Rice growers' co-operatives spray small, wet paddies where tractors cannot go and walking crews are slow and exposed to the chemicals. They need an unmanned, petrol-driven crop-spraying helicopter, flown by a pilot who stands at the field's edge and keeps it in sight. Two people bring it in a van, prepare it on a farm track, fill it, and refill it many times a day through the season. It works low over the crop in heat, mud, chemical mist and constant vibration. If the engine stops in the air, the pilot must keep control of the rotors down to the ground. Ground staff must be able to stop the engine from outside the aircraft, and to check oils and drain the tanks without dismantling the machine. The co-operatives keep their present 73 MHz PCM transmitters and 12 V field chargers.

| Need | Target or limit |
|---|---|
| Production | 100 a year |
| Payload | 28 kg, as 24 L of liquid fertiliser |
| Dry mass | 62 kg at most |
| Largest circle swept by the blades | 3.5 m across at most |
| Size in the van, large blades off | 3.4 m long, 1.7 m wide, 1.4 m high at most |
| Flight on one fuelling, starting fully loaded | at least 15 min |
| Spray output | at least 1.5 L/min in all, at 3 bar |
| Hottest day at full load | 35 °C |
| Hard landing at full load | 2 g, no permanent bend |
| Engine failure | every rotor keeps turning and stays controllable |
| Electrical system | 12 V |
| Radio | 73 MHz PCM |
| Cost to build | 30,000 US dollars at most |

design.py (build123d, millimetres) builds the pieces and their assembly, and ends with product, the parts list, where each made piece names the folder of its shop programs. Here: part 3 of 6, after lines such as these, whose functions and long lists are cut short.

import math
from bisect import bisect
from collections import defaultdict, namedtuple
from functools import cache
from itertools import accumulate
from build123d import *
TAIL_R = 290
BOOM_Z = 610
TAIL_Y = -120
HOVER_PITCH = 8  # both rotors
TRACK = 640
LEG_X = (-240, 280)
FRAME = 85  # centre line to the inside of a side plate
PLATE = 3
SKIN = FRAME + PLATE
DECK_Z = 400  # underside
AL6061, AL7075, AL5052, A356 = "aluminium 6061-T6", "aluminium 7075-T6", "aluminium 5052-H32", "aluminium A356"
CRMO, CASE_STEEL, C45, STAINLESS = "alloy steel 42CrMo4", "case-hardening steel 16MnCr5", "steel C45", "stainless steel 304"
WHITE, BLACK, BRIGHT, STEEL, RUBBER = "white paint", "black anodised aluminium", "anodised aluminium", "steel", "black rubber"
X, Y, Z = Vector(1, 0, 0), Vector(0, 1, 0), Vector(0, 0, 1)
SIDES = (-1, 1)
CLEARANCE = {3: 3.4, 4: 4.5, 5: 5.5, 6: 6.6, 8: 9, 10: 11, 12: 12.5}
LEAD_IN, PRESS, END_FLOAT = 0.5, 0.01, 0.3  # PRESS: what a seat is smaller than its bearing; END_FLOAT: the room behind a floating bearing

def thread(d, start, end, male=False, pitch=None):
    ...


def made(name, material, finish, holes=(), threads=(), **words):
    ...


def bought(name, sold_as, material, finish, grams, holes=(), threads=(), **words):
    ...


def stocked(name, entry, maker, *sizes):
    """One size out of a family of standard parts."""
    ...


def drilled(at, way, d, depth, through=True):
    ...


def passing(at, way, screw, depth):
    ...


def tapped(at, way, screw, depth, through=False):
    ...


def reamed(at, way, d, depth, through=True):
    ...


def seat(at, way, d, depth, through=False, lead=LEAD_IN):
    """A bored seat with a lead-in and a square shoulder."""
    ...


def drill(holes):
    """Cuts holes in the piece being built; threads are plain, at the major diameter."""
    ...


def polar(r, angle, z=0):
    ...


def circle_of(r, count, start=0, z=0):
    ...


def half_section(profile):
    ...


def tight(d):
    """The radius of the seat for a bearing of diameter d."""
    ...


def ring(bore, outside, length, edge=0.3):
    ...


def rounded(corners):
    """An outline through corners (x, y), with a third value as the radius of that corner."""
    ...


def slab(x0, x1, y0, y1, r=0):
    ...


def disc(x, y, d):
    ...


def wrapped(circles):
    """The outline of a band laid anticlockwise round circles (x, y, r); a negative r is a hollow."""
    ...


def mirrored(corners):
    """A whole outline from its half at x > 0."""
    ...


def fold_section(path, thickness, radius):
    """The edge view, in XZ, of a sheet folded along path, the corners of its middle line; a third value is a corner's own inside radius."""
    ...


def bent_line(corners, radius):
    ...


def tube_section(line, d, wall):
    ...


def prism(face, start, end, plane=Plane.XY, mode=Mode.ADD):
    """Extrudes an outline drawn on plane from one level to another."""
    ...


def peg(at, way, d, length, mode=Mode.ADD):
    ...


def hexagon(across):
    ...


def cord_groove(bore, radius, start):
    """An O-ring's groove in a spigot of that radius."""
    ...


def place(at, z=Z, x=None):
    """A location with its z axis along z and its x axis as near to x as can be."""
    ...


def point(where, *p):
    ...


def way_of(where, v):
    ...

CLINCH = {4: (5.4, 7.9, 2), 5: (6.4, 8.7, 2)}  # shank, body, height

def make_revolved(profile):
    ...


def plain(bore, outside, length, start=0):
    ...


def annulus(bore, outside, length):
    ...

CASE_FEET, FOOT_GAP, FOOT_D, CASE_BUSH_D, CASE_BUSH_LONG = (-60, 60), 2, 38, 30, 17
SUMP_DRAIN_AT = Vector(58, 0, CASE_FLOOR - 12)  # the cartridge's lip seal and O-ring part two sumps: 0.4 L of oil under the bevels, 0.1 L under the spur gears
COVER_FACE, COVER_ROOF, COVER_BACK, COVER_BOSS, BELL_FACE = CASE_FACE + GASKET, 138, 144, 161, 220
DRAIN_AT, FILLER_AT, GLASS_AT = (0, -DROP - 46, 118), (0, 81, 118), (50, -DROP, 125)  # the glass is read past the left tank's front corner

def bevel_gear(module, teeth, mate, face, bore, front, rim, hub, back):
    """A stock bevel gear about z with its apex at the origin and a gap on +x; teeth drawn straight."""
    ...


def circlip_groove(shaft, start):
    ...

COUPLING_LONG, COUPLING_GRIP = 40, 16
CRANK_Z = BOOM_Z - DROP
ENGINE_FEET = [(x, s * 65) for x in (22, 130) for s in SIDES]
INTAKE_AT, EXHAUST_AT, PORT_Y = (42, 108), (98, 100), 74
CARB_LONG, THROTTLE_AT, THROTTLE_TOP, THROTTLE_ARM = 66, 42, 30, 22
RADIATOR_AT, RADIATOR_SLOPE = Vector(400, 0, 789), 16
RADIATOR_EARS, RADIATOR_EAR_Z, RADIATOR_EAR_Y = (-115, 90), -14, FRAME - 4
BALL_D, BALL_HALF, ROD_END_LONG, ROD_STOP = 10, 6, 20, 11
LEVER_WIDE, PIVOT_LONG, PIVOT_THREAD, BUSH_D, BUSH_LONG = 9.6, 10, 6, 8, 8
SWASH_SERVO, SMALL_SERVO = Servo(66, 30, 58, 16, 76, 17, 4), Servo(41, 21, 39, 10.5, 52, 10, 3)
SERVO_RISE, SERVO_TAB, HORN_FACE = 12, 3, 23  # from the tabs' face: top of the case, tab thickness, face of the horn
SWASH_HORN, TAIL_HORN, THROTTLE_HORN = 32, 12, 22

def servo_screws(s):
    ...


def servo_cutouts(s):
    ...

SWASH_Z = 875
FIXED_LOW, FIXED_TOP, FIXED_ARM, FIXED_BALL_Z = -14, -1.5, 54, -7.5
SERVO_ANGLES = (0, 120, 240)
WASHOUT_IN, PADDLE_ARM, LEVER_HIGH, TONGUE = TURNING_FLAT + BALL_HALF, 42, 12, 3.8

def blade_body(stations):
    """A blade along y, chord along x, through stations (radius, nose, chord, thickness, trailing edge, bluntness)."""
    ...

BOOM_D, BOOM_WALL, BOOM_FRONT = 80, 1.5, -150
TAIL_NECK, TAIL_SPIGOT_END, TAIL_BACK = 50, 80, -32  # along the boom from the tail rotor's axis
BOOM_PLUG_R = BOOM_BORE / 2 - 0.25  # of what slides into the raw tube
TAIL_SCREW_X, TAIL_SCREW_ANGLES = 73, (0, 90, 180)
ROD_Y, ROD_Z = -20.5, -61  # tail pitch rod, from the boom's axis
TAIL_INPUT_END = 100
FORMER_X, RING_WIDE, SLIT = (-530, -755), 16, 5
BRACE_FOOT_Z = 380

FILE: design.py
# Guard hoop: corners of its centre line, in the aircraft's x and z
HOOP_D, HOOP_WALL, HOOP_BEND = 14, 2, 56
HOOP_CLAMP_X, HOOP_BOLT_UP, HOOP_LUG = (-1760, -1866), 58, 8
HOOP_ENDS = [Vector(HOOP_CLAMP_X[0], 0, BOOM_Z + s * HOOP_BOLT_UP) for s in (1, -1)]
HOOP_CORNERS = [Vector(x, 0, z) for x, z in ((-1815, 696), (-2240, 772), (-2268, 590), (-2195, 445), (-2010, 236), (-1915, 250))]
HOOP_OVER = 10
HOOP = [HOOP_ENDS[0] + (HOOP_ENDS[0] - HOOP_CORNERS[0]).normalized() * HOOP_OVER, *HOOP_CORNERS, HOOP_ENDS[1] + (HOOP_ENDS[1] - HOOP_CORNERS[-1]).normalized() * HOOP_OVER]
STAY_TOP, STAY_FOOT = Vector(HOOP_CLAMP_X[1], 0, BOOM_Z - HOOP_BOLT_UP), HOOP_CORNERS[-1] + (HOOP_ENDS[1] - HOOP_CORNERS[-1]).normalized() * 55
STAY_LONG = (STAY_TOP - STAY_FOOT).length
HOOP_HOLES = [passing(p - Y * HOOP_D / 2, Y, 5, HOOP_D) for p in (*HOOP_ENDS, STAY_FOOT)]
STAY_HOLES = [passing((0, -HOOP_D / 2, z), Y, 5, HOOP_D) for z in (0, STAY_LONG)]


@made("Guard hoop", AL6061, WHITE, HOOP_HOLES)
def make_guard_hoop():
    line = bent_line(HOOP, HOOP_BEND)
    with BuildPart() as part:
        sweep(tube_section(line, HOOP_D, HOOP_WALL), line)
        drill(HOOP_HOLES)
    return part.part


@made("Hoop stay", AL6061, WHITE, STAY_HOLES)
def make_hoop_stay():
    with BuildPart() as part:
        revolve(half_section(plain(HOOP_D - 2 * HOOP_WALL, HOOP_D, STAY_LONG + 2 * HOOP_OVER, -HOOP_OVER)), Axis.Z)
        drill(STAY_HOLES)
    return part.part


PINCH_X, PINCH_HALF = 52, 11
HOOP_CLAMP_HOLES = [seat((0, 0, RING_WIDE / 2), -Z, BOOM_D, RING_WIDE, True), *(passing((HOOP_D / 2 + HOOP_LUG, s * HOOP_BOLT_UP, 0), -X, 5, HOOP_LUG) for s in SIDES),
                    passing((PINCH_X, PINCH_HALF, 0), -Y, 5, PINCH_HALF), tapped((PINCH_X, -PINCH_HALF, 0), Y, 5, PINCH_HALF - SLIT / 2, True)]


@made("Hoop clamp", AL6061, WHITE, HOOP_CLAMP_HOLES)
def make_hoop_clamp():
    outside = BOOM_D / 2 + 4
    with BuildPart() as part:
        Cylinder(outside, RING_WIDE)
        prism(slab(HOOP_D / 2, HOOP_D / 2 + HOOP_LUG, -HOOP_BOLT_UP - 8, HOOP_BOLT_UP + 8, 2), -RING_WIDE / 2, RING_WIDE / 2)
        prism(slab(0, PINCH_X + 6, -PINCH_HALF, PINCH_HALF, 1), -RING_WIDE / 2, RING_WIDE / 2)
        fillet([e for e in part.edges().filter_by(Axis.Z) if abs(math.hypot(e.center().X, e.center().Y) - outside) < 0.01], 2.2)
        prism(slab(0, PINCH_X + 7, -SLIT / 2, SLIT / 2), -RING_WIDE, RING_WIDE, mode=Mode.SUBTRACT)
        drill(HOOP_CLAMP_HOLES)
    return part.part


def tube_plug(d, wall, deep):
    """It is 3 % larger than the tube's bore."""
    entry, grip = {"bought": f"rubber plug for tube {d} x {wall}", "material": "rubber EPDM", "finish": "white rubber", "grams": d // 7}, round((d / 2 - wall) * 1.03, 1)
    return stocked(f"Tube plug {d}", entry, make_revolved, [(grip - 2, -deep), (grip, -deep, 1), (grip, 0), (d / 2, 0), (d / 2, 3, 2), (0, 3), (0, 1), (grip - 2, 1)])


def spacer(bore, outside, length):
    entry = {"bought": f"aluminium spacer {bore}x{outside}x{length}", "material": "aluminium", "finish": "aluminium", "grams": round(annulus(bore, outside, length) * 0.0027, 1)}
    return stocked(f"Spacer {bore}x{length}", entry, make_revolved, plain(bore + 0.3, outside, length))


# ================================================================ tail gearbox
# The case lies like the boom, with the tail rotor's axis through its origin.
TAIL_MODULE, TAIL_GEAR_TEETH, TAIL_PINION_TEETH, TAIL_FACE = 1.5, 36, 18, 9
TAIL_CHAMBER, TAIL_FLAT, TAIL_SOLE, SIDE_BORE = 60, 34, 37, 32
TAIL_BEARINGS, TAIL_GEAR_BACK, TAIL_PINION_BACK = (28, 56), 27, 37
BELLCRANK_X, BRACKET_HALF, BRACKET_SCREW = 41, 7, 7.5
TAIL_SEAL, TAIL_PLUGS, SIDE_FACE = 45, -14, 27  # the gears run in 0.13 L of oil, up to the sight glass on their axis
TAIL_CASE = [(TAIL_CHAMBER / 2, TAIL_BACK, 0.5), (BOOM_D / 2 - 0.2, TAIL_BACK, 0.5), (BOOM_D / 2 - 0.2, TAIL_NECK, 0.3), (BOOM_PLUG_R, TAIL_NECK), (BOOM_PLUG_R, TAIL_SPIGOT_END, 1), (30, TAIL_SPIGOT_END, 0.5),
             (30, TAIL_BEARINGS[1] + 8), (tight(28), TAIL_BEARINGS[1] + 8, 0.5), (tight(28), TAIL_BEARINGS[1]), (11, TAIL_BEARINGS[1], 0.5),
             (11, TAIL_SEAL), (9.8, TAIL_SEAL), (9.8, TAIL_BEARINGS[0] + 8), (tight(28), TAIL_BEARINGS[0] + 8), (tight(28), TAIL_BEARINGS[0], 0.5), (TAIL_CHAMBER / 2, TAIL_BEARINGS[0])]
SIDE_SCREWS, CONE_SCREWS = circle_of(21, 4, 45), circle_of(35, 4, 45)
TAIL_CASE_HOLES = [
    *(seat((s * TAIL_FLAT, 0, 0), -X * s, SIDE_BORE, 12, True) for s in SIDES),
    *(tapped((s * TAIL_FLAT, p.X, p.Y), -X * s, 4, 9.5, True) for s in SIDES for p in SIDE_SCREWS),
    *(tapped(p + Z * TAIL_BACK, Z, 4, 9) for p in CONE_SCREWS),
    *(tapped(polar(BOOM_PLUG_R, a, TAIL_SCREW_X), polar(-1, a), 4, 9, True) for a in TAIL_SCREW_ANGLES),
    *(tapped((-TAIL_FLAT, s * BRACKET_SCREW, BELLCRANK_X), X, 5, 12) for s in SIDES),
    *(tapped((0, s * TAIL_SOLE, TAIL_PLUGS), -Y * s, 8, TAIL_SOLE - TAIL_CHAMBER / 2 + 0.5, True) for s in SIDES),
]
SIDE_FACES = {-1: (-SIDE_FACE, BELLCRANK_X + BRACKET_HALF + 0.5), 1: (-SIDE_FACE, SIDE_FACE)}
PLUG_FACE = (TAIL_PLUGS - 10, TAIL_PLUGS + 10)


@made("Tail case", AL6061, WHITE, TAIL_CASE_HOLES)
def make_tail_case():
    with BuildPart() as part:
        revolve(half_section(TAIL_CASE), Axis.Z)
        for s in SIDES:
            prism(slab(s * TAIL_FLAT, s * BOOM_D, -BOOM_D, BOOM_D), *SIDE_FACES[s], mode=Mode.SUBTRACT)
            prism(slab(-BOOM_D, BOOM_D, s * TAIL_SOLE, s * BOOM_D), *PLUG_FACE, mode=Mode.SUBTRACT)
        drill(TAIL_CASE_HOLES)
    return part.part


CONE_FLANGE, CONE_LONG, CONE_END, CONE_CORD = 5, 58, 7, -3
TAIL_CONE = [(26, -4.5, 0.3), (TAIL_CHAMBER / 2 - 0.03, -4.5, 0.5), *cord_groove(TAIL_CHAMBER, TAIL_CHAMBER / 2 - 0.03, CONE_CORD), (TAIL_CHAMBER / 2 - 0.03, 0), (BOOM_D / 2 - 0.2, 0, 0.3),
             (BOOM_D / 2 - 0.2, CONE_FLANGE, 0.5), (30.5, CONE_FLANGE), (28, CONE_LONG - 14), (23, CONE_LONG - 4), (15, CONE_LONG), (0, CONE_LONG),
             (0, CONE_LONG - CONE_END), (14, CONE_LONG - CONE_END), (21, CONE_LONG - 9), (25, CONE_LONG - 15), (26, 4)]
CONE_HOLES = [*(passing(p + Z * CONE_FLANGE, -Z, 4, CONE_FLANGE) for p in CONE_SCREWS), tapped((0, 0, CONE_LONG), -Z, 10, CONE_END + 3, True)]


@made("Tail cover", AL6061, WHITE, CONE_HOLES)
def make_tail_cover():
    with BuildPart() as part:
        revolve(half_section(TAIL_CONE), Axis.Z)
        drill(CONE_HOLES)
    return part.part


SIDE_FLANGE, NEAR_BEARING, FAR_BEARING, SIDE_CORD = 4, 30, TAIL_PINION_BACK + 1, 31.2
SIDE_RIM = [(SIDE_BORE / 2 - 0.02, NEAR_BEARING, 0.5), *cord_groove(SIDE_BORE, SIDE_BORE / 2 - 0.02, SIDE_CORD), (SIDE_BORE / 2 - 0.02, TAIL_FLAT), (26, TAIL_FLAT, 0.3), (26, TAIL_FLAT + SIDE_FLANGE, 0.5), (16, TAIL_FLAT + SIDE_FLANGE)]
OUTPUT_CAP = [(12, NEAR_BEARING, 0.5), *SIDE_RIM, (16, 40, 0.5), (9.5, 40, 0.3), (9.5, NEAR_BEARING + 6 + END_FLOAT), (12, NEAR_BEARING + 6 + END_FLOAT)]
BLIND_CAP = [(13, NEAR_BEARING, 0.5), *SIDE_RIM, (16, 49, 1.5), (0, 49), (0, FAR_BEARING + 7.5), (9, FAR_BEARING + 7.5), (9, FAR_BEARING + 6), (tight(22), FAR_BEARING + 6), (tight(22), FAR_BEARING - 0.5, 0.5), (13, FAR_BEARING - 0.5)]
SIDE_CAP_HOLES = [passing(p + Z * (TAIL_FLAT + SIDE_FLANGE), -Z, 4, SIDE_FLANGE) for p in SIDE_SCREWS]


@made("Output cap", AL6061, BLACK, SIDE_CAP_HOLES)
def make_output_cap():
    with BuildPart() as part:
        revolve(half_section(OUTPUT_CAP), Axis.Z)
        drill(SIDE_CAP_HOLES)
    return part.part


@made("Blind cap", AL6061, BLACK, SIDE_CAP_HOLES)
def make_blind_cap():
    with BuildPart() as part:
        revolve(half_section(BLIND_CAP), Axis.Z)
        drill(SIDE_CAP_HOLES)
    return part.part


GEAR_PIN, PINION_PIN, TAIL_GEAR_FRONT, TAIL_PINION_FRONT = 22.5, 33, 13, 19


@bought("Tail gear", "bevel gear module 1.5, 36 teeth, ratio 2, hardened, bore 12 with pin hole", C45, STEEL, 130)
def make_tail_gear():
    with BuildPart() as part:
        add(bevel_gear(TAIL_MODULE, TAIL_GEAR_TEETH, TAIL_PINION_TEETH, TAIL_FACE, 12, TAIL_GEAR_FRONT, 18, 24, TAIL_GEAR_BACK))
        drill([drilled((12, 0, GEAR_PIN), -X, 4, 24)])
    return part.part


@bought("Tail pinion", "bevel pinion module 1.5, 18 teeth, ratio 2, hardened, bore 10 with pin hole", C45, STEEL, 42)
def make_tail_pinion():
    with BuildPart() as part:
        add(bevel_gear(TAIL_MODULE, TAIL_PINION_TEETH, TAIL_GEAR_TEETH, TAIL_FACE, 10, TAIL_PINION_FRONT, 29.5, 20, TAIL_PINION_BACK))
        drill([drilled((10, 0, PINION_PIN), -X, 3, 20)])
    return part.part


TAIL_INPUT = [(0, TAIL_GEAR_FRONT), (6, TAIL_GEAR_FRONT, 0.5), *circlip_groove(12, TAIL_BEARINGS[1] + 8), (6, TAIL_INPUT_END, 0.5), (0, TAIL_INPUT_END)]
TAIL_INPUT_HOLES = [reamed((6, 0, GEAR_PIN), -X, 4, 12), reamed((6, 0, TAIL_INPUT_END - COUPLING_GRIP / 2), -X, 5.03, 12)]


@made("Tail input shaft", CRMO, "blackened steel", TAIL_INPUT_HOLES)
def make_tail_input_shaft():
    with BuildPart() as part:
        revolve(half_section(TAIL_INPUT), Axis.Z)
        drill(TAIL_INPUT_HOLES)
    return part.part


# The tail shaft and the tail rotor lie with z outward along the shaft and the first blade along +x.
TAIL_SLIDE, TAIL_HUB_D, TAIL_HUB_AT = 11.96, 22, -TAIL_Y
TAIL_SHAFT_END = TAIL_HUB_AT + 12
TAIL_SHAFT = [(0, -FAR_BEARING - 6), (5, -FAR_BEARING - 6, 0.5), (5, -TAIL_PINION_FRONT), (7, -TAIL_PINION_FRONT, 0.3), (7, NEAR_BEARING, 0.3), (6, NEAR_BEARING), (6, 41), (TAIL_SLIDE / 2, 41), (TAIL_SLIDE / 2, TAIL_SHAFT_END, 0.8), (0, TAIL_SHAFT_END)]
TAIL_SHAFT_HOLES = [reamed((5, 0, -PINION_PIN), -X, 3, 10), reamed((0, 6, TAIL_HUB_AT), -Y, 4, 12), tapped((0, 0, TAIL_SHAFT_END), -Z, 4, 7.5)]


@made("Tail shaft", CRMO, "blackened steel", TAIL_SHAFT_HOLES)
def make_tail_shaft():
    with BuildPart() as part:
        revolve(half_section(TAIL_SHAFT), Axis.Z)
        drill(TAIL_SHAFT_HOLES)
    return part.part


TAIL_GRIP_IN, TAIL_WEB, TAIL_THRUST, TAIL_SPINDLE_END = 24, 35, 43, 48
TAIL_FORK_FROM, TAIL_BOLT, TAIL_GRIP_END, TAIL_GAP, TAIL_GRIP_D, TAIL_ARM = 51, 69, 78, 16.6, 24, 22
TAIL_HUB_HALF = [(4, TAIL_SPINDLE_END, 0.4), (4, TAIL_GRIP_IN), (5.2, TAIL_GRIP_IN, 0.2), (5.2, 15), (TAIL_HUB_D / 2 - 0.1, 9)]

TAIL_HUB = [(0, -TAIL_SPINDLE_END), *((r, -z, *c) for r, z, *c in TAIL_HUB_HALF), *TAIL_HUB_HALF[::-1], (0, TAIL_SPINDLE_END)]
TAIL_HUB_HOLES = [*(tapped((0, 0, s * TAIL_SPINDLE_END), -Z * s, 4, 11) for s in SIDES), reamed((0, TAIL_HUB_D / 2, 0), -Y, 12, TAIL_HUB_D), reamed((TAIL_HUB_D / 2, 0, 0), -X, 4, TAIL_HUB_D)]


@made("Tail hub", CRMO, "blackened steel", TAIL_HUB_HOLES)
def make_tail_hub():
    with BuildPart() as part:
        revolve(half_section(TAIL_HUB), Axis.Z)
        drill(TAIL_HUB_HOLES)
    return part.part


# The tail grip lies with its z along the span, its x toward the leading edge and its y outward.
TAIL_GRIP_HOLES = [
    drilled((0, 0, TAIL_GRIP_IN), Z, 12, TAIL_WEB - TAIL_GRIP_IN + 1),
    seat((0, 0, TAIL_GRIP_IN), Z, 16 - PRESS, 5), seat((0, 0, TAIL_FORK_FROM), -Z, 16 - PRESS, TAIL_FORK_FROM - TAIL_WEB, lead=0.25),
    tapped((TAIL_ARM, 0, TAIL_GRIP_IN), Z, 4, 9, True), reamed((0, TAIL_GRIP_D / 2, TAIL_BOLT), -Y, 5.03, TAIL_GRIP_D),
]


@made("Tail grip", AL7075, BLACK, TAIL_GRIP_HOLES)
def make_tail_grip():
    half = TAIL_GRIP_D / 2
    with BuildPart() as part:
        prism(slab(-half, half, -half, half, 6), TAIL_GRIP_IN, TAIL_GRIP_END)
        prism(wrapped([(0, 0, 10), (TAIL_ARM, 0, 4.5)]), TAIL_GRIP_IN, TAIL_GRIP_IN + 9)
        fillet([e for e in part.edges().filter_by(Axis.Z) if 9 < e.center().X < 12.1 and 6.01 < abs(e.center().Y) < 9 and e.length < 10], 6)
        prism(slab(-TAIL_GRIP_D, TAIL_GRIP_D, -TAIL_GAP / 2, TAIL_GAP / 2), TAIL_FORK_FROM, TAIL_GRIP_END, mode=Mode.SUBTRACT)
        drill(TAIL_GRIP_HOLES)
    return part.part


TAIL_SEAT_THICK = 3
TAIL_THRUST_SEAT = [(4.2, 0, 1.8), (7.95, 0, 0.2), (7.95, TAIL_SEAT_THICK, 0.2), (4.2, TAIL_SEAT_THICK, 0.2)]


@made("Tail thrust seat", CRMO, "blackened steel")  # it backs the whole thrust washer, and bears on the outer ring behind it only
def make_tail_thrust_seat():
    return make_revolved(TAIL_THRUST_SEAT)


TAIL_CHORD, TAIL_ROOT, TAIL_PLATE, TAIL_ROOT_SCREW = 56, 12.5, 2, 93
TAIL_BLADE = [(56, -14, 28, TAIL_ROOT, 8, 1), (104, -14, 28, TAIL_ROOT, 8, 1), (138, -15, TAIL_CHORD, 9, 2, 0), (TAIL_R - 15, -15, TAIL_CHORD, 8, 2, 0), (TAIL_R, -11, TAIL_CHORD - 6, 6, 2, 0)]
TAIL_BLADE_HOLES = [drilled((0, TAIL_BOLT, TAIL_ROOT / 2), -Z, 8, TAIL_ROOT), passing((0, TAIL_ROOT_SCREW, TAIL_ROOT / 2), -Z, 4, TAIL_ROOT)]
TAIL_BUSH = ring(5.03, 7.9, TAIL_ROOT + 2 * TAIL_PLATE)


@made("Tail blade", "spruce", "grey paint", TAIL_BLADE_HOLES)
def make_tail_blade():
    with BuildPart() as part:
        add(blade_body(TAIL_BLADE))
        drill(TAIL_BLADE_HOLES)
    return part.part


@made("Tail root plate", AL7075, BLACK)
def make_tail_root_plate():
    with BuildPart() as part:
        prism(wrapped([(0, TAIL_BOLT - 2, 9), (0, TAIL_ROOT_SCREW + 3, 7)]), 0, TAIL_PLATE)
        drill([drilled((0, TAIL_BOLT, 0), Z, 8.1, TAIL_PLATE), passing((0, TAIL_ROOT_SCREW, 0), Z, 4, TAIL_PLATE)])
    return part.part


@made("Tail blade bush", STAINLESS, "stainless steel")
def make_tail_blade_bush():
    return make_revolved(TAIL_BUSH)


# Pitch slider, measured along the tail shaft from the boom's axis
PITCH_BEARING, YOKE_FROM, YOKE_PIN, YOKE_TO = 53, 58, 76, 80
SLIDER = [(6, PITCH_BEARING - 2, 0.3), (8.9, PITCH_BEARING - 2, 0.3), (8.9, PITCH_BEARING), (7.5, PITCH_BEARING), *circlip_groove(15, YOKE_TO), (7.5, YOKE_TO + 3, 0.5), (6, YOKE_TO + 3, 0.3)]
LINK_X, LINK_Y = TAIL_GRIP_IN - BALL_HALF, TAIL_ARM * math.cos(math.radians(HOVER_PITCH))
YOKE_HOLES = [reamed((0, 0, YOKE_TO), -Z, 14.97, YOKE_TO - YOKE_FROM), *(reamed((s * (LINK_X + TONGUE / 2), s * LINK_Y, YOKE_PIN), -X * s, 4.03, TONGUE) for s in SIDES)]


@made("Pitch slider", "brass C360", "brass")
def make_pitch_slider():
    return make_revolved(SLIDER)


@made("Pitch yoke", AL7075, BLACK, YOKE_HOLES)
def make_pitch_yoke():
    inner, outer = LINK_X - TONGUE / 2, LINK_X + TONGUE / 2
    half = [(7, -9, 6), (outer, 7, 5), (outer, LINK_Y + 4), (inner, LINK_Y + 4), (inner, 12.5, 3.2)]
    with BuildPart() as part:
        prism(rounded(half + [(-c[0], -c[1], *c[2:]) for c in half]), 2 * YOKE_PIN - YOKE_TO, YOKE_TO)
        peg((0, 0, YOKE_FROM), Z, 17.8, YOKE_TO - YOKE_FROM)
        drill(YOKE_HOLES)
    return part.part


# A fork takes the ring by two trunnions, above and below the shaft, so the slider is pushed along its own axis.
PITCH_RING_WIDE, TRUNNION_FACE = 10, 23
TRUNNION_AT, PITCH_KEEPERS = PITCH_BEARING + PITCH_RING_WIDE / 2, circle_of(15.3, 3, 30, PITCH_BEARING)  # washers under three screws shut the bearing in
PITCH_RING_HOLES = [seat((0, 0, PITCH_BEARING), Z, 24 - PRESS, 5, lead=0.3), drilled((0, 0, PITCH_BEARING), Z, 20.5, PITCH_RING_WIDE), *(tapped(p, Z, 3, PITCH_RING_WIDE, True) for p in PITCH_KEEPERS),
                    *(tapped((s * TRUNNION_FACE, 0, TRUNNION_AT), -X * s, 5, 7.5) for s in SIDES)]


@made("Pitch ring", AL7075, BLACK, PITCH_RING_HOLES)
def make_pitch_ring():
    with BuildPart() as part:
        prism(rounded(mirrored([(9, -19, 8), (TRUNNION_FACE, -6, 2), (TRUNNION_FACE, 6, 2), (9, 19, 8)])), PITCH_BEARING, PITCH_BEARING + PITCH_RING_WIDE)
        drill(PITCH_RING_HOLES)
    return part.part


# Fork and bellcrank are drawn about their upright shaft, level with the tail shaft.
FORK_SHAFT_D, FORK_HUB, FORK_PIN = 8, 7.5, 3
FORK_ARM_Z, BELLCRANK_Z, CRANK_ARM = TRUNNION_FACE + PIVOT_LONG / 2, ROD_Z + BALL_HALF + LEVER_WIDE / 2, TRUNNION_AT + ROD_Y
FORK_SHAFT = [(0, BELLCRANK_Z - 6), (FORK_SHAFT_D / 2 - 0.01, BELLCRANK_Z - 6, 0.5), (FORK_SHAFT_D / 2 - 0.01, FORK_ARM_Z + 6, 0.5), (0, FORK_ARM_Z + 6)]
FORK_SHAFT_HOLES = [*(reamed((0, FORK_SHAFT_D / 2, s * FORK_ARM_Z), -Y, FORK_PIN, FORK_SHAFT_D) for s in SIDES), reamed((FORK_SHAFT_D / 2, 0, BELLCRANK_Z), -X, FORK_PIN, FORK_SHAFT_D)]
FORK_ARM_HOLES = [reamed((0, 0, LEVER_WIDE / 2), -Z, FORK_SHAFT_D, LEVER_WIDE), reamed((0, FORK_HUB, 0), -Y, FORK_PIN, 2 * FORK_HUB)]
BELLCRANK_HOLES = [reamed((0, 0, LEVER_WIDE / 2), -Z, FORK_SHAFT_D, LEVER_WIDE), tapped((0, CRANK_ARM, LEVER_WIDE / 2), -Z, 4, LEVER_WIDE, True), reamed((FORK_HUB, 0, 0), -X, FORK_PIN, 2 * FORK_HUB)]
BRACKET_BACK, BRACKET_FOOT, BRACKET_LUG = TRUNNION_AT - TAIL_FLAT, 8, 9
BRACKET_HOLES = [reamed((0, 0, TRUNNION_FACE), -Z, FORK_SHAFT_D + 2, 2 * TRUNNION_FACE), *(passing((0, BRACKET_BACK, s * BRACKET_SCREW), -Y, 5, BRACKET_FOOT) for s in SIDES)]


@made("Fork shaft", STAINLESS, "stainless steel", FORK_SHAFT_HOLES)
def make_fork_shaft():
    with BuildPart() as part:
        revolve(half_section(FORK_SHAFT), Axis.Z)
        drill(FORK_SHAFT_HOLES)
    return part.part


@made("Fork arm", AL7075, BLACK, FORK_ARM_HOLES)
def make_fork_arm():
    with BuildPart() as part:
        prism(wrapped([(0, 0, FORK_HUB), (-BELLCRANK_X - 1, 0, 6)]), -LEVER_WIDE / 2, LEVER_WIDE / 2)
        prism(wrapped([(x - BELLCRANK_X, 0, 3.03) for x in (-1, 0.3)]), -LEVER_WIDE, LEVER_WIDE, mode=Mode.SUBTRACT)
        drill(FORK_ARM_HOLES)
    return part.part


@made("Fork bracket", AL6061, BLACK, BRACKET_HOLES)
def make_fork_bracket():
    gap, face = TRUNNION_FACE - BRACKET_LUG, BRACKET_BACK - BRACKET_FOOT
    half = [(BRACKET_BACK, TRUNNION_FACE, 3), (-BRACKET_HALF, TRUNNION_FACE, 1), (-BRACKET_HALF, gap, 1), (face, gap, 2.1)]
    with BuildPart() as part:
        prism(rounded([*half, *((y, -z, r) for y, z, r in half[::-1])]), -BRACKET_HALF, BRACKET_HALF, Plane.YZ)
        drill(BRACKET_HOLES)
    return part.part


@made("Bellcrank", AL7075, BLACK, BELLCRANK_HOLES)
def make_bellcrank():
    with BuildPart() as part:
        prism(wrapped([(0, 0, FORK_HUB), (0, CRANK_ARM, 5)]), -LEVER_WIDE / 2, LEVER_WIDE / 2)
        drill(BELLCRANK_HOLES)
    return part.part


# ================================================================ frame
# A channel is drawn with its web on z = 0, its flanges standing toward +z against the side plates, and its length along y.
BEND_R, FLANGE_HIGH, FLANGE_SCREW = 3, 32, 20


def channel_path(thick, high=FLANGE_HIGH):
    return [(-FRAME + thick / 2, high), (-FRAME + thick / 2, thick / 2), (FRAME - thick / 2, thick / 2), (FRAME - thick / 2, high)]


def channel(thick, start, end, screws, windows, high=FLANGE_HIGH, screw_at=FLANGE_SCREW):
    with BuildPart() as part:
        extrude(Pos(0, start, 0) * fold_section(channel_path(thick, high), thick, BEND_R), end - start, dir=Y)
        drill([drilled((-FRAME, y, screw_at), X, CLINCH[5][0], 2 * FRAME) for y in screws])
        for window in windows:
            prism(window, 0, thick, mode=Mode.SUBTRACT)
    return part.part


def tie_slots(x, y, along_x=True):
    """Two slots with a bridge between them for a cable tie."""
    return [slab(x - 4, x + 4, y + s * 3, y + s * 7) if along_x else slab(x + s * 3, x + s * 7, y - 4, y + 4) for s in SIDES]


def setting_slot(x, y):
    """For an M5 screw, upright, with 2.5 of travel each way: a strap is pulled tight and then clamped."""
    return wrapped([(x, y + s * 2.5, CLEARANCE[5] / 2) for s in SIDES])


BOW_BOLTS = [(x + i * 13, s * 64) for x in LEG_X for i in SIDES for s in SIDES]
TRAY_POSTS = [(x, s * 62) for x in (-30, 70) for s in SIDES]
CONTROLLER_X, CONTROLLER_LONG, CONTROLLER_WIDE = -122, 150, 104
CONTROLLER_MOUNTS = [(i * (CONTROLLER_LONG / 2 - 7), s * (CONTROLLER_WIDE / 2 - 7)) for i in SIDES for s in SIDES]
SERVO_STAND_X, SERVO_STAND_Y = (-275, -205), ROD_Y + BALL_HALF + HORN_FACE
STAND_SCREWS = [(x, SERVO_STAND_Y + 22) for x in (-262, -218)]
INERTIAL_AT, INERTIAL_MOUNTS = (10, 0), [(i * 19, s * 16) for i in SIDES for s in SIDES]
SMALL_MOUNTS = [*((CONTROLLER_X + x, y) for x, y in CONTROLLER_MOUNTS), *((INERTIAL_AT[0] + x, y) for x, y in INERTIAL_MOUNTS)]
DECK_X, DECK_SCREWS = (-283, 385), (-200, -110, 0, 120, 215, 325)
DECK_TIES, DECK_BUSH = [(0, -44), (75, -44)], (-27, 30, 22)


@made("Deck", AL5052, BRIGHT)
def make_deck():
    holes = [*((p, 6.6) for p in BOW_BOLTS + TRAY_POSTS), *(((BELL_FACE + x, y), 9) for x, y in ENGINE_FEET), *((p, 4.5) for p in SMALL_MOUNTS),
             *((p, 5.5) for p in STAND_SCREWS), ((SUMP_DRAIN_AT.X, 0), 34), ((DRAIN_AT[2], 0), 56), (DECK_BUSH[:2], DECK_BUSH[2])]
    windows = [*(disc(-y, x, d) for (x, y), d in holes), slab(-34, 34, -172, -72, 12), slab(-38, 38, 232, 362, 12), *(s for x, y in DECK_TIES for s in tie_slots(-y, x, False))]
    return channel(PLATE, *DECK_X, DECK_SCREWS, windows)


SERVO_Z, BULKHEAD_HALF, BULKHEAD_SCREWS, LIGHT_SHEET = 770, 35, (-20, 20), 2


@made("Bulkhead", AL5052, BRIGHT)
def make_bulkhead():
    windows = [Pos(SWASH_HORN, 0) * Rot(0, 0, 180) * w for w in servo_cutouts(SWASH_SERVO)]
    return channel(PLATE, -BULKHEAD_HALF, BULKHEAD_HALF, BULKHEAD_SCREWS, [*windows, disc(-56, 0, 26)])


SHELF_Z, SHELF_X, SHELF_SCREWS = 668, (-300, -125), (-275, -210)


@made("Fuel shelf", AL5052, BRIGHT)
def make_fuel_shelf():
    return channel(LIGHT_SHEET, *SHELF_X, SHELF_SCREWS, [slab(-40, 40, -250, -175, 15)])


BATTERY_Z, BATTERY_X, BATTERY_SCREWS, BATTERY_SIZE = 575, 536, (-28, 28), (87, 150, 94)
STOP_HIGH = 16
BATTERY_STOPS = [(i * (BATTERY_SIZE[0] / 2 + 5), s * 50) for i in SIDES for s in SIDES]


@made("Battery tray", AL5052, BRIGHT)
def make_battery_tray():
    return channel(LIGHT_SHEET, -56, 56, BATTERY_SCREWS, [disc(y, x, 5.5) for x, y in BATTERY_STOPS])


LAMP_X, LAMP_Z, LAMP_SCREWS, LAMP_REACH, LAMP_FLANGE = 625, 684, (-12, 12), 36, 48


@made("Lamp bracket", AL5052, BRIGHT)
def make_lamp_bracket():
    return channel(LIGHT_SHEET, -24, 24, LAMP_SCREWS, [disc(0, 0, 24), *(disc(s * 22, 0, 5.5) for s in SIDES)], LAMP_FLANGE, LAMP_REACH)


CLAMP_X, CLAMP_WIDE, CLAMP_EAR, CLAMP_BOLT, CLAMP_GAP = (-170, -315), 20, 21, 58, 0.5
POSTS = [(-205, 705), (-205, 520), (172, 725), (172, 505), (455, 662)]
TANK_X, POST_D = (-165, 135), 11.6
TANK_STOPS = [(TANK_X[0] - POST_D / 2 - 0.5, 530), (TANK_X[1] + POST_D / 2 + 0.5, 588)]  # a spray tank lies between them
PANEL_X, PANEL_Z = -258, 624  # the switches are on the left, behind a window of the pod
PANEL_POSTS = [(PANEL_X, PANEL_Z + s * 54) for s in SIDES]
STRAP_X, STRAP_SCREW_Z, STRAP_WIDE = (-55, 45), 743, 20
FUEL_STRAP, BATTERY_STRAP = (-150, 700), (BATTERY_X + 14, 630)
FUEL_X = (-305, -122)
CROSS_TIES = [(FUEL_X[0] - POST_D / 2, 703), (FUEL_X[1] + POST_D / 2, 726)]  # the fuel tank lies between them
SIDE_SERVO_X = round(polar(FIXED_ARM + BALL_HALF, SERVO_ANGLES[1]).X) + SWASH_HORN
THROTTLE_SERVO_AT = (385, CRANK_Z + INTAKE_AT[1] + THROTTLE_TOP + BALL_HALF - THROTTLE_HORN)
RADIATOR = Pos(RADIATOR_AT) * Rot(0, RADIATOR_SLOPE, 0)
RADIATOR_SCREWS = [(p.X, p.Z) for p in (point(RADIATOR, x, 0, RADIATOR_EAR_Z) for x in RADIATOR_EARS)]
REGULATOR_AT, RELAY_AT, UNIT_SCREWS = (285, 488), (300, 555), (-30, 30)
PLATE_SCREWS = {  # what each M5 screw of a side plate goes into
    "Deck": [(x, DECK_Z + FLANGE_SCREW) for x in DECK_SCREWS],
    "Bulkhead": [(s * (FRAME + FLANGE_SCREW), SERVO_Z + z) for s in SIDES for z in BULKHEAD_SCREWS],
    "Fuel shelf": [(x, SHELF_Z - FLANGE_SCREW) for x in SHELF_SCREWS],
    "Battery tray": [(BATTERY_X + x, BATTERY_Z + FLANGE_SCREW) for x in BATTERY_SCREWS],
    "Lamp bracket": [(LAMP_X - LAMP_REACH, LAMP_Z + z) for z in LAMP_SCREWS],
    "Fuel strap": [FUEL_STRAP], "Battery strap": [BATTERY_STRAP], "Rear tie": CROSS_TIES[:1], "Front tie": CROSS_TIES[1:], "Radiator": RADIATOR_SCREWS,
}
PLATE_OUTLINE = [(-278, DECK_Z, 10), (380, DECK_Z, 20), (465, 470, 40), (585, 572, 15), (603, 640, 20), (603, 715, 15), (495, 768, 20), (292, 826, 20), (230, 808, 30), (-125, 808, 15), (-180, 735, 40), (-332, 716, 15), (-332, 560, 20), (-290, 470, 30)]
PLATE_WINDOWS = [
    [(-262, 448), (-130, 448), (-130, 494), (-262, 494)], [(-85, 450), (140, 450), (140, 570), (-85, 570)], [(-85, 645), (150, 645), (150, 686), (-85, 686)], [(205, 592), (357, 592), (357, 688), (205, 688)],
    [(205, 718), (440, 718), (440, 742), (300, 784), (205, 784)], [(368, 484), (440, 484), (468, 520), (468, 600), (368, 600)], [(160, 535), (250, 535), (250, 572), (160, 572)],
    [(449, 675), (501, 671), (501, 706), (449, 706)],  # for a spanner on the battery's terminals
]
PLATE_TIES = {"foot": (-108, 500, False), "waist": (-108, 595, False), "riser": (-104, 690, False), "mast": (-10, 722, True), "wall": (125, 722, True), "intake": (225, 703, True), "engine": (325, 703, True),
              "head": (425, 703, True), "nose": (525, 712, True), "stern": (-245, 512, True), "low": (235, 446, True), "earth": (345, 446, True), "battery": (405, 616, True),
              "fuel 1": (10, 699, True), "fuel 2": (95, 699, True), "aft": (-148, 558, True)}
PLATE_BUSHES = {"servo": (-62, 780, 22), "fuel": (178, 616, 22), "loom": (180, 464, 38), "panel": (-218, 560, 22)}
BUSHED = {-1: ("servo", "fuel", "loom"), 1: ("servo", "panel")}


@made("Side plate", AL6061, BRIGHT)
def make_side_plate():
    holes = [*((p, 5.5) for name, group in PLATE_SCREWS.items() for p in group if "strap" not in name), *((p, 5.5) for p in POSTS + TANK_STOPS + PANEL_POSTS), *(((x, BOOM_Z), 9) for x in CASE_FEET),
             *(((x, BOOM_Z + s * CLAMP_EAR / 2), 6.6) for x in CLAMP_X for s in SIDES), *(((x, STRAP_SCREW_Z), CLINCH[5][0]) for x in STRAP_X),
             *(((x + u, z), CLINCH[5][0]) for x, z in (REGULATOR_AT, RELAY_AT) for u in UNIT_SCREWS), *(((x, z), d) for x, z, d in PLATE_BUSHES.values())]
    windows = [*(disc(*p, d) for p, d in holes), *(rounded([(*p, 10) for p in w]) for w in PLATE_WINDOWS), *(s for tie in PLATE_TIES.values() for s in tie_slots(*tie)),
               setting_slot(*FUEL_STRAP), setting_slot(*BATTERY_STRAP), *(Pos(SIDE_SERVO_X, SERVO_Z) * w for w in servo_cutouts(SWASH_SERVO)), *(Pos(*THROTTLE_SERVO_AT) * w for w in servo_cutouts(SMALL_SERVO))]
    with BuildPart() as part:
        with BuildSketch():
            add(rounded(PLATE_OUTLINE))
            add(windows, mode=Mode.SUBTRACT)
        extrude(amount=PLATE)
    return part.part


BOOM_CLAMP_HOLES = [*(passing((s * CLAMP_BOLT, CLAMP_EAR, 0), -Y, 6, CLAMP_EAR - CLAMP_GAP) for s in SIDES), *(tapped((s * FRAME, CLAMP_EAR / 2, 0), -X * s, 6, 15) for s in SIDES)]


@made("Boom clamp", AL6061, BRIGHT, BOOM_CLAMP_HOLES)
def make_boom_clamp():
    with BuildPart() as part:
        prism(rounded(mirrored([(FRAME, CLAMP_GAP), (FRAME, CLAMP_EAR, 1), (46, CLAMP_EAR, 7), (24, 50, 25)])), -CLAMP_WIDE / 2, CLAMP_WIDE / 2)
        Cylinder(BOOM_D / 2, CLAMP_WIDE, mode=Mode.SUBTRACT)
        drill(BOOM_CLAMP_HOLES)
    return part.part


# A stay from this bracket keeps the fixed ring from turning. It is drawn in the aircraft's y and z.
STAY_Z = SWASH_Z + FIXED_BALL_Z
STAY_Y = STAY_Z - SERVO_Z
STAY_SCREWS = [(SWASH_HORN - u, SERVO_Z + v) for u, v in servo_screws(SWASH_SERVO)]


@made("Stay bracket", AL6061, BRIGHT)
def make_stay_bracket():
    low, high = min(y for y, _ in STAY_SCREWS) - 8, max(y for y, _ in STAY_SCREWS) + 22
    outline = [(low, SERVO_Z - 18, 6), (high, SERVO_Z - 18, 6), (high, 816, 20), (STAY_Y + 12, STAY_Z - 2, 8), (STAY_Y - 2, STAY_Z + 12, 8), (low, SERVO_Z + 16, 10)]
    with BuildPart() as part:
        prism(rounded(outline), 0, PLATE)
        drill([passing((y, z, 0), Z, 4, PLATE) for y, z in (*STAY_SCREWS, (STAY_Y, STAY_Z))])
    return part.part


# The stand of the tail servo has its x across the aircraft and its y running aft.
TAIL_SERVO_AT = (-256, BOOM_Z + ROD_Z - TAIL_HORN)
SERVO_STAND = [(SERVO_STAND_Y + 34, DECK_Z + 1.5 * PLATE), (SERVO_STAND_Y - PLATE / 2, DECK_Z + 1.5 * PLATE), (SERVO_STAND_Y - PLATE / 2, TAIL_SERVO_AT[1] + 20)]


@made("Servo stand", AL5052, BRIGHT)
def make_servo_stand():
    upright = Plane((0, 0, 0), -Y, -X)
    with BuildPart() as part:
        extrude(Pos(0, -SERVO_STAND_X[1], 0) * fold_section(SERVO_STAND, PLATE, BEND_R), SERVO_STAND_X[1] - SERVO_STAND_X[0], dir=Y)
        for window in (*(Pos(*TAIL_SERVO_AT) * w for w in servo_cutouts(SMALL_SERVO)), slab(SERVO_STAND_X[0] + 16, SERVO_STAND_X[1] - 16, 430, 505, 10)):
            prism(window, -SERVO_STAND_Y, 0, upright, Mode.SUBTRACT)
        drill([passing((y, -x, DECK_Z + PLATE), Z, 5, PLATE) for x, y in STAND_SCREWS])
    return part.part


# ================================================================ landing gear
SKID_D, SKID_WALL, SKID_Z, SKID_BEND = 25, 2, 16.5, 110
SKID = [(-425, 0, 0), (490, 0, 0), (565, 0, 68)]
SKID_HOLES = [passing(Vector(x, 0, 0) - Y * SKID_D / 2, Y, 5, SKID_D) for x in LEG_X]
BOW_WIDE, BOW_THICK, BOW_Z, BOW_KNEE, BOW_BEND = 50, 8, 356, 212, 110
LEG_WAY = Vector(0, BOW_KNEE - TRACK / 2, BOW_Z - SKID_Z).normalized()  # up the left leg
LEG_OUT = Vector(0, LEG_WAY.Z, -LEG_WAY.Y)
LEG_START, SHOE_SCREW, SHOE_TOP, SHOE_HALF, SHOE_LONG, SHOE_SCREWS = 26, 38, 50, 16.5, 44, (-12, 12)


def on_leg(side, up, out=0):
    p = Vector(0, TRACK / 2, SKID_Z) + LEG_WAY * up + LEG_OUT * out
    return Vector(0, side * p.Y, p.Z)


BOW = [on_leg(-1, LEG_START), Vector(0, -BOW_KNEE, BOW_Z), Vector(0, BOW_KNEE, BOW_Z), on_leg(1, LEG_START)]
BOW_HOLES = [*(passing((x - LEG_X[0], y, BOW_Z - BOW_THICK / 2), Z, 6, BOW_THICK) for x, y in BOW_BOLTS[:4]),
             *(passing(on_leg(s, SHOE_SCREW, BOW_THICK / 2) + X * x, on_leg(s, 0) - on_leg(s, 0, 1), 6, BOW_THICK) for s in SIDES for x in SHOE_SCREWS)]


@made("Leg bow", AL7075, WHITE, BOW_HOLES)  # a leaf spring, good for a landing at 2 g
def make_leg_bow():
    line = bent_line(BOW, BOW_BEND)
    with BuildPart() as part:
        sweep(Plane(BOW[0], X, line.tangent_at(0)) * slab(-BOW_WIDE / 2, BOW_WIDE / 2, -BOW_THICK / 2, BOW_THICK / 2), line)
        drill(BOW_HOLES)
    return part.part


@made("Skid", AL6061, WHITE, SKID_HOLES)
def make_skid():
    line = bent_line(SKID, SKID_BEND)
    with BuildPart() as part:
        sweep(tube_section(line, SKID_D, SKID_WALL), line)
        drill(SKID_HOLES)
    return part.part


# A shoe lies with its z along the skid and its x outward.
LEG_LEAN = math.degrees(math.asin(-LEG_WAY.Y))
SHOE_HOLES = [seat((0, 0, SHOE_LONG / 2), -Z, SKID_D + 0.2, SHOE_LONG, True), passing((SHOE_HALF, 0, 0), -X, 5, 2 * SHOE_HALF),
              *(tapped(polar(SHOE_SCREW, 90 + LEG_LEAN, z) + polar(-BOW_THICK / 2, LEG_LEAN), polar(-1, LEG_LEAN), 6, 12, True) for z in SHOE_SCREWS)]


@made("Skid shoe", AL6061, WHITE, SHOE_HOLES)
def make_skid_shoe():
    on_lug = lambda up, out: tuple(polar(up, 90 + LEG_LEAN) + polar(out, LEG_LEAN))[:2]
    face, back, slope = -BOW_THICK / 2, -BOW_THICK / 2 - 12, math.tan(math.radians(LEG_LEAN))
    heel = (-SHOE_HALF, on_lug(0, back)[1] + (on_lug(0, back)[0] + SHOE_HALF) / slope)
    outline = [(SHOE_HALF, -SHOE_HALF, 11), (SHOE_HALF, SHOE_HALF, 11), (on_lug(0, face)[0] - (SHOE_HALF - on_lug(0, face)[1]) * slope, SHOE_HALF, 5.2), (*on_lug(SHOE_TOP, face), 1), (*on_lug(SHOE_TOP, back), 5),
               (*on_lug(20, back), 8), (heel[0], 8, 8), (-SHOE_HALF, -SHOE_HALF, 11)]
    with BuildPart() as part:
        prism(rounded(outline), -SHOE_LONG / 2, SHOE_LONG / 2)
        drill(SHOE_HOLES)
    return part.part


BLOCK_HIGH, BLOCK_HALF_WIDE = DECK_Z - BOW_Z - BOW_THICK / 2, 18
BLOCK_HOLES = [*(passing((s * 13, 0, BLOCK_HIGH), -Z, 6, BLOCK_HIGH) for s in SIDES), passing((0, BLOCK_HALF_WIDE, BRACE_FOOT_Z - DECK_Z + BLOCK_HIGH), -Y, 6, 2 * BLOCK_HALF_WIDE)]


@made("Bow block", AL6061, BRIGHT, BLOCK_HOLES)
def make_bow_block():
    with BuildPart() as part:
        prism(rounded(mirrored([(9, -BLOCK_HALF_WIDE, 4), (22, -6, 6), (22, 6, 6), (9, BLOCK_HALF_WIDE, 4)])), 0, BLOCK_HIGH)
        drill(BLOCK_HOLES)
    return part.part


# ================================================================ tanks and spray gear
def rounded_box(x, y, z, radius, inset=0):
    with BuildPart() as part:
        prism(slab(x[0] + inset, x[1] - inset, y[0] + inset, y[1] - inset), z[0] + inset, z[1] - inset)
        fillet(part.edges(), radius - inset)
    return part.part


TANK_Y, TANK_Z, TANK_R, TANK_WALL = (98, 211), (315, 730), 26, 3
NECK_D, NECK_X, NECK_FROM, NECK_LONG, NECK_LEAN, NECK_ROOT, CAP_DEEP = 52, -104, (150, 700), 80, 38, 4, 18
TANK_OUTLET, TANK_DRAIN, TANK_RETURN, FITTING_D, NECK_BORE, NECK_PITCH = (-125, 155), (-90, 172), (130, 356), 16, 38, 4


def tank_neck(side):
    return place((NECK_X, side * NECK_FROM[0], NECK_FROM[1]), (0, side * math.sin(math.radians(NECK_LEAN)), math.cos(math.radians(NECK_LEAN))))


def necked(vessel, neck, long, inset):
    with BuildPart() as part:
        add(vessel)
        add(neck * Solid.make_cylinder(NECK_D / 2 - inset, long - inset))
        fillet(part.edges(Select.NEW), NECK_ROOT + inset)
    return part.part


def tank_body(side, inset=0):
    return necked(rounded_box(TANK_X, sorted(side * y for y in TANK_Y), TANK_Z, TANK_R, inset), tank_neck(side), NECK_LONG, inset)


def tank_holes(side):
    return [drilled(point(tank_neck(side), 0, 0, NECK_LONG), way_of(tank_neck(side), -Z), NECK_BORE, TANK_WALL + 2),
            drilled((TANK_OUTLET[0], side * TANK_OUTLET[1], TANK_Z[0]), Z, FITTING_D, TANK_WALL + 2), drilled((TANK_X[1], side * TANK_RETURN[0], TANK_RETURN[1]), -X, FITTING_D, TANK_WALL + 2),
            drilled((TANK_DRAIN[0], side * TANK_DRAIN[1], TANK_Z[0]), Z, FITTING_D, TANK_WALL + 2)]


def spray_tank(side):
    with BuildPart() as part:
        add(tank_body(side))
        add(tank_body(side, TANK_WALL), mode=Mode.SUBTRACT)
        drill(tank_holes(side))
    return part.part


PALE = "#e9dfc6 plastic"


@made("Right tank", "HDPE", PALE, tank_holes(-1))
def make_right_tank():
    return spray_tank(-1)


@made("Left tank", "HDPE", PALE, tank_holes(1))
def make_left_tank():
    return spray_tank(1)


PAD_THICK = 3
FUEL_Y, FUEL_Z, FUEL_NECK, FUEL_NECK_LONG = (-75, 75), (SHELF_Z + PAD_THICK, 836), Pos(-205, 0, 800), 84
FUEL_HOLES = [drilled(point(FUEL_NECK, 0, 0, FUEL_NECK_LONG), -Z, NECK_BORE, TANK_WALL + 2), *(drilled((FUEL_X[1], s * 42, FUEL_Z[0] + 36), -X, FITTING_D, TANK_WALL + 2) for s in SIDES)]


def fuel_body(inset=0):
    return necked(rounded_box(FUEL_X, FUEL_Y, FUEL_Z, TANK_R, inset), FUEL_NECK, FUEL_NECK_LONG, inset)


@made("Fuel tank", "HDPE", PALE, FUEL_HOLES)
def make_fuel_tank():
    with BuildPart() as part:
        add(fuel_body())
        add(fuel_body(TANK_WALL), mode=Mode.SUBTRACT)
        drill(FUEL_HOLES)
    return part.part


FILLER_HIGH = CAP_DEEP + 4


@bought("Filler neck", "spin-weld filler neck with thread 52 x 4", "HDPE", PALE, 16, threads=[thread(NECK_D, (0, 0, FILLER_HIGH), (0, 0, 3), True, NECK_PITCH)])
def make_filler_neck():
    return make_revolved([(NECK_BORE / 2, 0), (NECK_D / 2, 0), (NECK_D / 2, FILLER_HIGH, 1), (NECK_D / 2 - 4, FILLER_HIGH), (NECK_D / 2 - 4, 4), (NECK_BORE / 2, 3)])


@bought("Tank cap", "vented screw cap 52 x 4 with FKM liner", "HDPE", "#d8d8cc plastic", 28, threads=[thread(NECK_D, (0, 0, -CAP_DEEP), (0, 0, 0), pitch=NECK_PITCH)])
def make_tank_cap():
    with BuildPart() as part:
        revolve(half_section([(0, 0), (NECK_D / 2, 0), (NECK_D / 2, -CAP_DEEP), (31, -CAP_DEEP), (31, 4, 2), (0, 4)]), Axis.Z)
        add([Solid.make_cylinder(3, 30, Plane(p)) for p in circle_of(32.5, 12, z=-CAP_DEEP + 3)], mode=Mode.SUBTRACT)
    return part.part


FITTING_OUT, ELBOW_OUT, DIP_WAY, DIP_LONG, SENSOR_OUT = 23, 22, Vector(0, -0.5, -math.sqrt(0.75)), 58, 9
BARB = {4: (4.6, 3), 5: (5.8, 4), 6: (6.8, 4.5)}  # by the hose's bore: outside and inside


def tank_spigot(out, inside=7):
    """It is pushed into a hole in a tank's wall along -z, until its barb catches behind it."""
    revolve(half_section([(0, -inside), (FITTING_D / 2 - 1, -inside), (FITTING_D / 2 - 1, -6.5), (FITTING_D / 2 + 0.4, -TANK_WALL - 1), (FITTING_D / 2 + 0.4, -TANK_WALL - 0.3), (FITTING_D / 2, -TANK_WALL - 0.3),
                          (FITTING_D / 2, 0), (11, 0), (11, 3), (7, 3), (7, out), (0, out)]), Axis.Z)


def elbow_body(hose_bore):
    outside, inside = BARB[hose_bore]
    with BuildPart() as part:
        tank_spigot(FITTING_OUT + 6)
        peg((4, 0, FITTING_OUT), X, outside, ELBOW_OUT - 4)
        peg((0, 0, FITTING_OUT), X, inside, ELBOW_OUT, Mode.SUBTRACT)
        peg((0, 0, -7), Z, 6, FITTING_OUT + 10, Mode.SUBTRACT)
    return part.part


@bought("Tank elbow", "push-in tank elbow with FKM grommet and strainer, 16 mm hole, barb for 6 mm hose", "acetal (POM)", "black plastic", 9)
def make_tank_elbow():
    return elbow_body(6)


@bought("Return elbow", "push-in tank elbow with FKM grommet, 16 mm hole, barb for 4 mm hose", "acetal (POM)", "black plastic", 8)
def make_return_elbow():
    return elbow_body(4)


@bought("Tank nipple", "push-in tank nipple with FKM grommet, dip tube and strainer, 16 mm hole, barb for 5 mm hose", "acetal (POM)", "black plastic", 7)
def make_tank_nipple():
    outside, inside = BARB[5]
    with BuildPart() as part:
        tank_spigot(6)
        peg((0, 0, 0), Z, outside, FITTING_OUT)
        peg((0, 0, -4), DIP_WAY, 6, DIP_LONG)
        peg(Z * -4 - DIP_WAY * 2, DIP_WAY, 3.6, DIP_LONG + 2, Mode.SUBTRACT)
        peg((0, 0, -4), Z, inside, FITTING_OUT + 4, Mode.SUBTRACT)
    return part.part


@bought("Tank drain", "push-in tank drain with FKM grommet, side ports and screw cap, 16 mm hole", "acetal (POM)", "black plastic", 8)
def make_tank_drain():
    with BuildPart() as part:
        tank_spigot(10)
        prism(hexagon(17), 8, 20)
        drill([drilled((0, 0, -7), Z, 10, 23, False), drilled((-FITTING_D / 2, 0, -5.5), X, 2.5, FITTING_D)])
    return part.part


@bought("Fuel sensor", "push-in float switch with FKM grommet and lead, 16 mm hole", "acetal (POM)", "black plastic", 12)  # it closes when a fifth is left
def make_fuel_sensor():
    with BuildPart() as part:
        tank_spigot(SENSOR_OUT, 40)
    return part.part


STRAP_SHEET, STRAP_BEND, TRAY_THICK, TRAY_TOP, TRAY_HALF = 0.8, 2, 5, TANK_Z[0] - PAD_THICK, 234
TRAY_Z = TRAY_TOP - TRAY_THICK
STRAP_FOOT = TRAY_HALF - 10
STRAP_MID, STRAP_TIGHT = STRAP_SHEET / 2, STRAP_SHEET / 2 - 0.2  # a strap is 0.2 short of what it holds down
TANK_STRAP = [(SKIN + STRAP_MID, STRAP_SCREW_Z + 11), (SKIN + STRAP_MID, TANK_Z[1] + STRAP_TIGHT), (TANK_Y[1] + STRAP_TIGHT, TANK_Z[1] + STRAP_TIGHT, TANK_R),
              (TANK_Y[1] + STRAP_TIGHT, TRAY_TOP + STRAP_MID), (TRAY_HALF, TRAY_TOP + STRAP_MID)]


def strap(path, holes):
    """Its x lies across the aircraft."""
    with BuildPart() as part:
        extrude(Pos(0, -STRAP_WIDE / 2, 0) * fold_section(path, STRAP_SHEET, STRAP_BEND), STRAP_WIDE, dir=Y)
        drill(holes)
    return part.part


def hoop_strap(screw_z, top, radius):
    return mirrored([(FRAME - STRAP_MID, screw_z - 10), (FRAME - STRAP_MID, top + STRAP_TIGHT, radius)])


BATTERY_TOP = BATTERY_Z + LIGHT_SHEET + PAD_THICK + BATTERY_SIZE[2]
FUEL_BAND, BATTERY_BAND = hoop_strap(FUEL_STRAP[1], FUEL_Z[1], TANK_R), hoop_strap(BATTERY_STRAP[1], BATTERY_TOP, STRAP_BEND)


@made("Tank strap", STAINLESS, "stainless steel", flexible=True)
def make_tank_strap():
    with BuildPart() as part:
        add(strap(TANK_STRAP, [passing((STRAP_FOOT, 0, TRAY_TOP), Z, 5, 1)]))
        prism(setting_slot(0, STRAP_SCREW_Z), SKIN, SKIN + STRAP_SHEET, Plane.YZ, Mode.SUBTRACT)
    return part.part


@made("Fuel strap", STAINLESS, "stainless steel", flexible=True)
def make_fuel_strap():
    return strap(FUEL_BAND, [drilled((-FRAME, 0, FUEL_STRAP[1]), X, CLINCH[5][0], 2 * FRAME)])


@made("Battery strap", STAINLESS, "stainless steel", flexible=True)
def make_battery_strap():
    return strap(BATTERY_BAND, [drilled((-FRAME, 0, BATTERY_STRAP[1]), X, CLINCH[5][0], 2 * FRAME)])


@made("Pad", "rubber EPDM", RUBBER)
def make_pad():
    with BuildPart() as part:
        prism(slab(-12, 12, -40, 40, 3), 0, PAD_THICK)
    return part.part


@made("Buffer", "foam", "black foam")
def make_buffer():
    with BuildPart() as part:
        prism(slab(-40, 40, -12, 12, 3), 0, TANK_Y[0] - SKIN)
    return part.part


PUMP_AT, PUMP_SCREW, PUMP_PORT, PUMP_PORT_Z = (16, 38), 25, 44, -17
ARM_X, ARM_D, ARM_WALL, ARM_FROM, ARM_TO, PIPE_CLAMP_Y, PIPE_CLAMP_HIGH, PIPE_CLAMP_SCREW = 108, 16, 1, 122, 735, (150, 212), 16.5, 14
ARM_Z, NOZZLE_Y, VALVE_X, VALVE_SCREW = TRAY_Z - PIPE_CLAMP_HIGH, (290, 495, 700), 118, 27
PUMP_SCREWS = [(PUMP_AT[0] + i * PUMP_SCREW, s * PUMP_AT[1] + j * PUMP_SCREW) for s in SIDES for i in SIDES for j in SIDES]
TRAY_NUTS = {4: [*PUMP_SCREWS, *((VALVE_X, s * VALVE_SCREW) for s in SIDES)], 5: [(ARM_X + i * PIPE_CLAMP_SCREW, s * y) for s in SIDES for y in PIPE_CLAMP_Y for i in SIDES]}

STRAP_NUTS = [(x, s * STRAP_FOOT) for s in SIDES for x in STRAP_X]


@made("Spray tray", AL6061, BRIGHT)
def make_spray_tray():
    holes = [*(disc(*p, CLINCH[d][0]) for d, spots in TRAY_NUTS.items() for p in spots), *(disc(*p, CLINCH[5][0]) for p in STRAP_NUTS), *(disc(*p, 6.6) for p in TRAY_POSTS)]
    with BuildPart() as part:
        with BuildSketch():
            add(slab(-72, 133, -TRAY_HALF, TRAY_HALF, 8))
            add([*holes, *(slab(-36, 26, s * 92, s * 205, 12) for s in SIDES), *(slab(64, 84, s * 92, s * 205, 8) for s in SIDES), disc(-42, 0, 36), disc(72, 0, 36)], mode=Mode.SUBTRACT)
        extrude(amount=TRAY_THICK)
    return part.part


TRAY_POST_LONG = DECK_Z - TRAY_TOP
TRAY_POST = [(0, 0), (7.8, 0, 0.5), (7.8, TRAY_POST_LONG, 0.5), (0, TRAY_POST_LONG)]
TRAY_POST_HOLES = [tapped((0, 0, 0), Z, 6, 15), tapped((0, 0, TRAY_POST_LONG), -Z, 6, 15)]


@made("Tray post", AL6061, BRIGHT, TRAY_POST_HOLES)
def make_tray_post():
    with BuildPart() as part:
        revolve(half_section(TRAY_POST), Axis.Z)
        drill(TRAY_POST_HOLES)
    return part.part


PUMP_LONG, PUMP_LEAD, PUMP_BLEED = 130, Vector(-26, 0, -108), Vector(36, 0, -34)


@bought("Pump", "diaphragm pump 12 V 2.5 A, 1 L/min at 3 bar, FKM valves", "PP", "#b9b49c plastic", 520)
def make_pump():
    with BuildPart() as part:
        prism(slab(-30, 30, -30, 30, 5), -4, 0)
        revolve(half_section([(0, -4), (27, -4), (27, -42, 2), (22, -42), (22, -122, 3), (8, -122), (8, -PUMP_LONG), (0, -PUMP_LONG)]), Axis.Z)
        peg(PUMP_LEAD, X, 9, 8)
        peg((-PUMP_PORT, 0, PUMP_PORT_Z), X, BARB[6][0], 2 * PUMP_PORT)
        peg(PUMP_BLEED, -X, BARB[4][0], 16)
        drill([drilled((-PUMP_PORT, 0, PUMP_PORT_Z), X, BARB[6][1], 2 * PUMP_PORT), *(passing((i * PUMP_SCREW, j * PUMP_SCREW, 0), -Z, 4, 4) for i in SIDES for j in SIDES)])
    return part.part


VALVE_PORT, VALVE_PORT_Y, VALVE_PORT_Z = 20, 17, -34


@bought("Bleed valve", "twin push-button bleed valve, 4 mm barbs", "PP", "black plastic", 45)
def make_bleed_valve():
    with BuildPart() as part:
        prism(slab(-10, 10, -VALVE_SCREW - 6, VALVE_SCREW + 6, 4), -4, 0)
        prism(slab(-10, 10, -VALVE_PORT_Y - 4, VALVE_PORT_Y + 4, 3), -42, -4)
        peg((0, 0, -42), -Z, 12, 8)
        for s in SIDES:
            peg((-VALVE_PORT, s * VALVE_PORT_Y, VALVE_PORT_Z), X, BARB[4][0], 2 * VALVE_PORT)
        drill([passing((0, s * VALVE_SCREW, 0), -Z, 4, 4) for s in SIDES])
    return part.part


ARM_HOLES = [drilled((ARM_D / 2, 0, y), -X, 5, 2) for y in NOZZLE_Y]


@made("Spray arm", STAINLESS, "stainless steel", ARM_HOLES)
def make_spray_arm():
    with BuildPart() as part:
        revolve(half_section(plain(ARM_D - 2 * ARM_WALL, ARM_D, ARM_TO - ARM_FROM, ARM_FROM)), Axis.Z)
        drill(ARM_HOLES)
    return part.part


@bought("Pipe clamp", "half of a two-piece pipe clamp, 16 mm, for M5 screws", "PP", "black plastic", 8)
def make_pipe_clamp():
    with BuildPart() as part:
        prism(slab(-21, 21, -10, 10, 3), 0.4, PIPE_CLAMP_HIGH)
        drill([drilled((0, -10, 0), Y, ARM_D, 20), *(passing((s * PIPE_CLAMP_SCREW, 0, 0), Z, 5, PIPE_CLAMP_HIGH) for s in SIDES)])
    return part.part
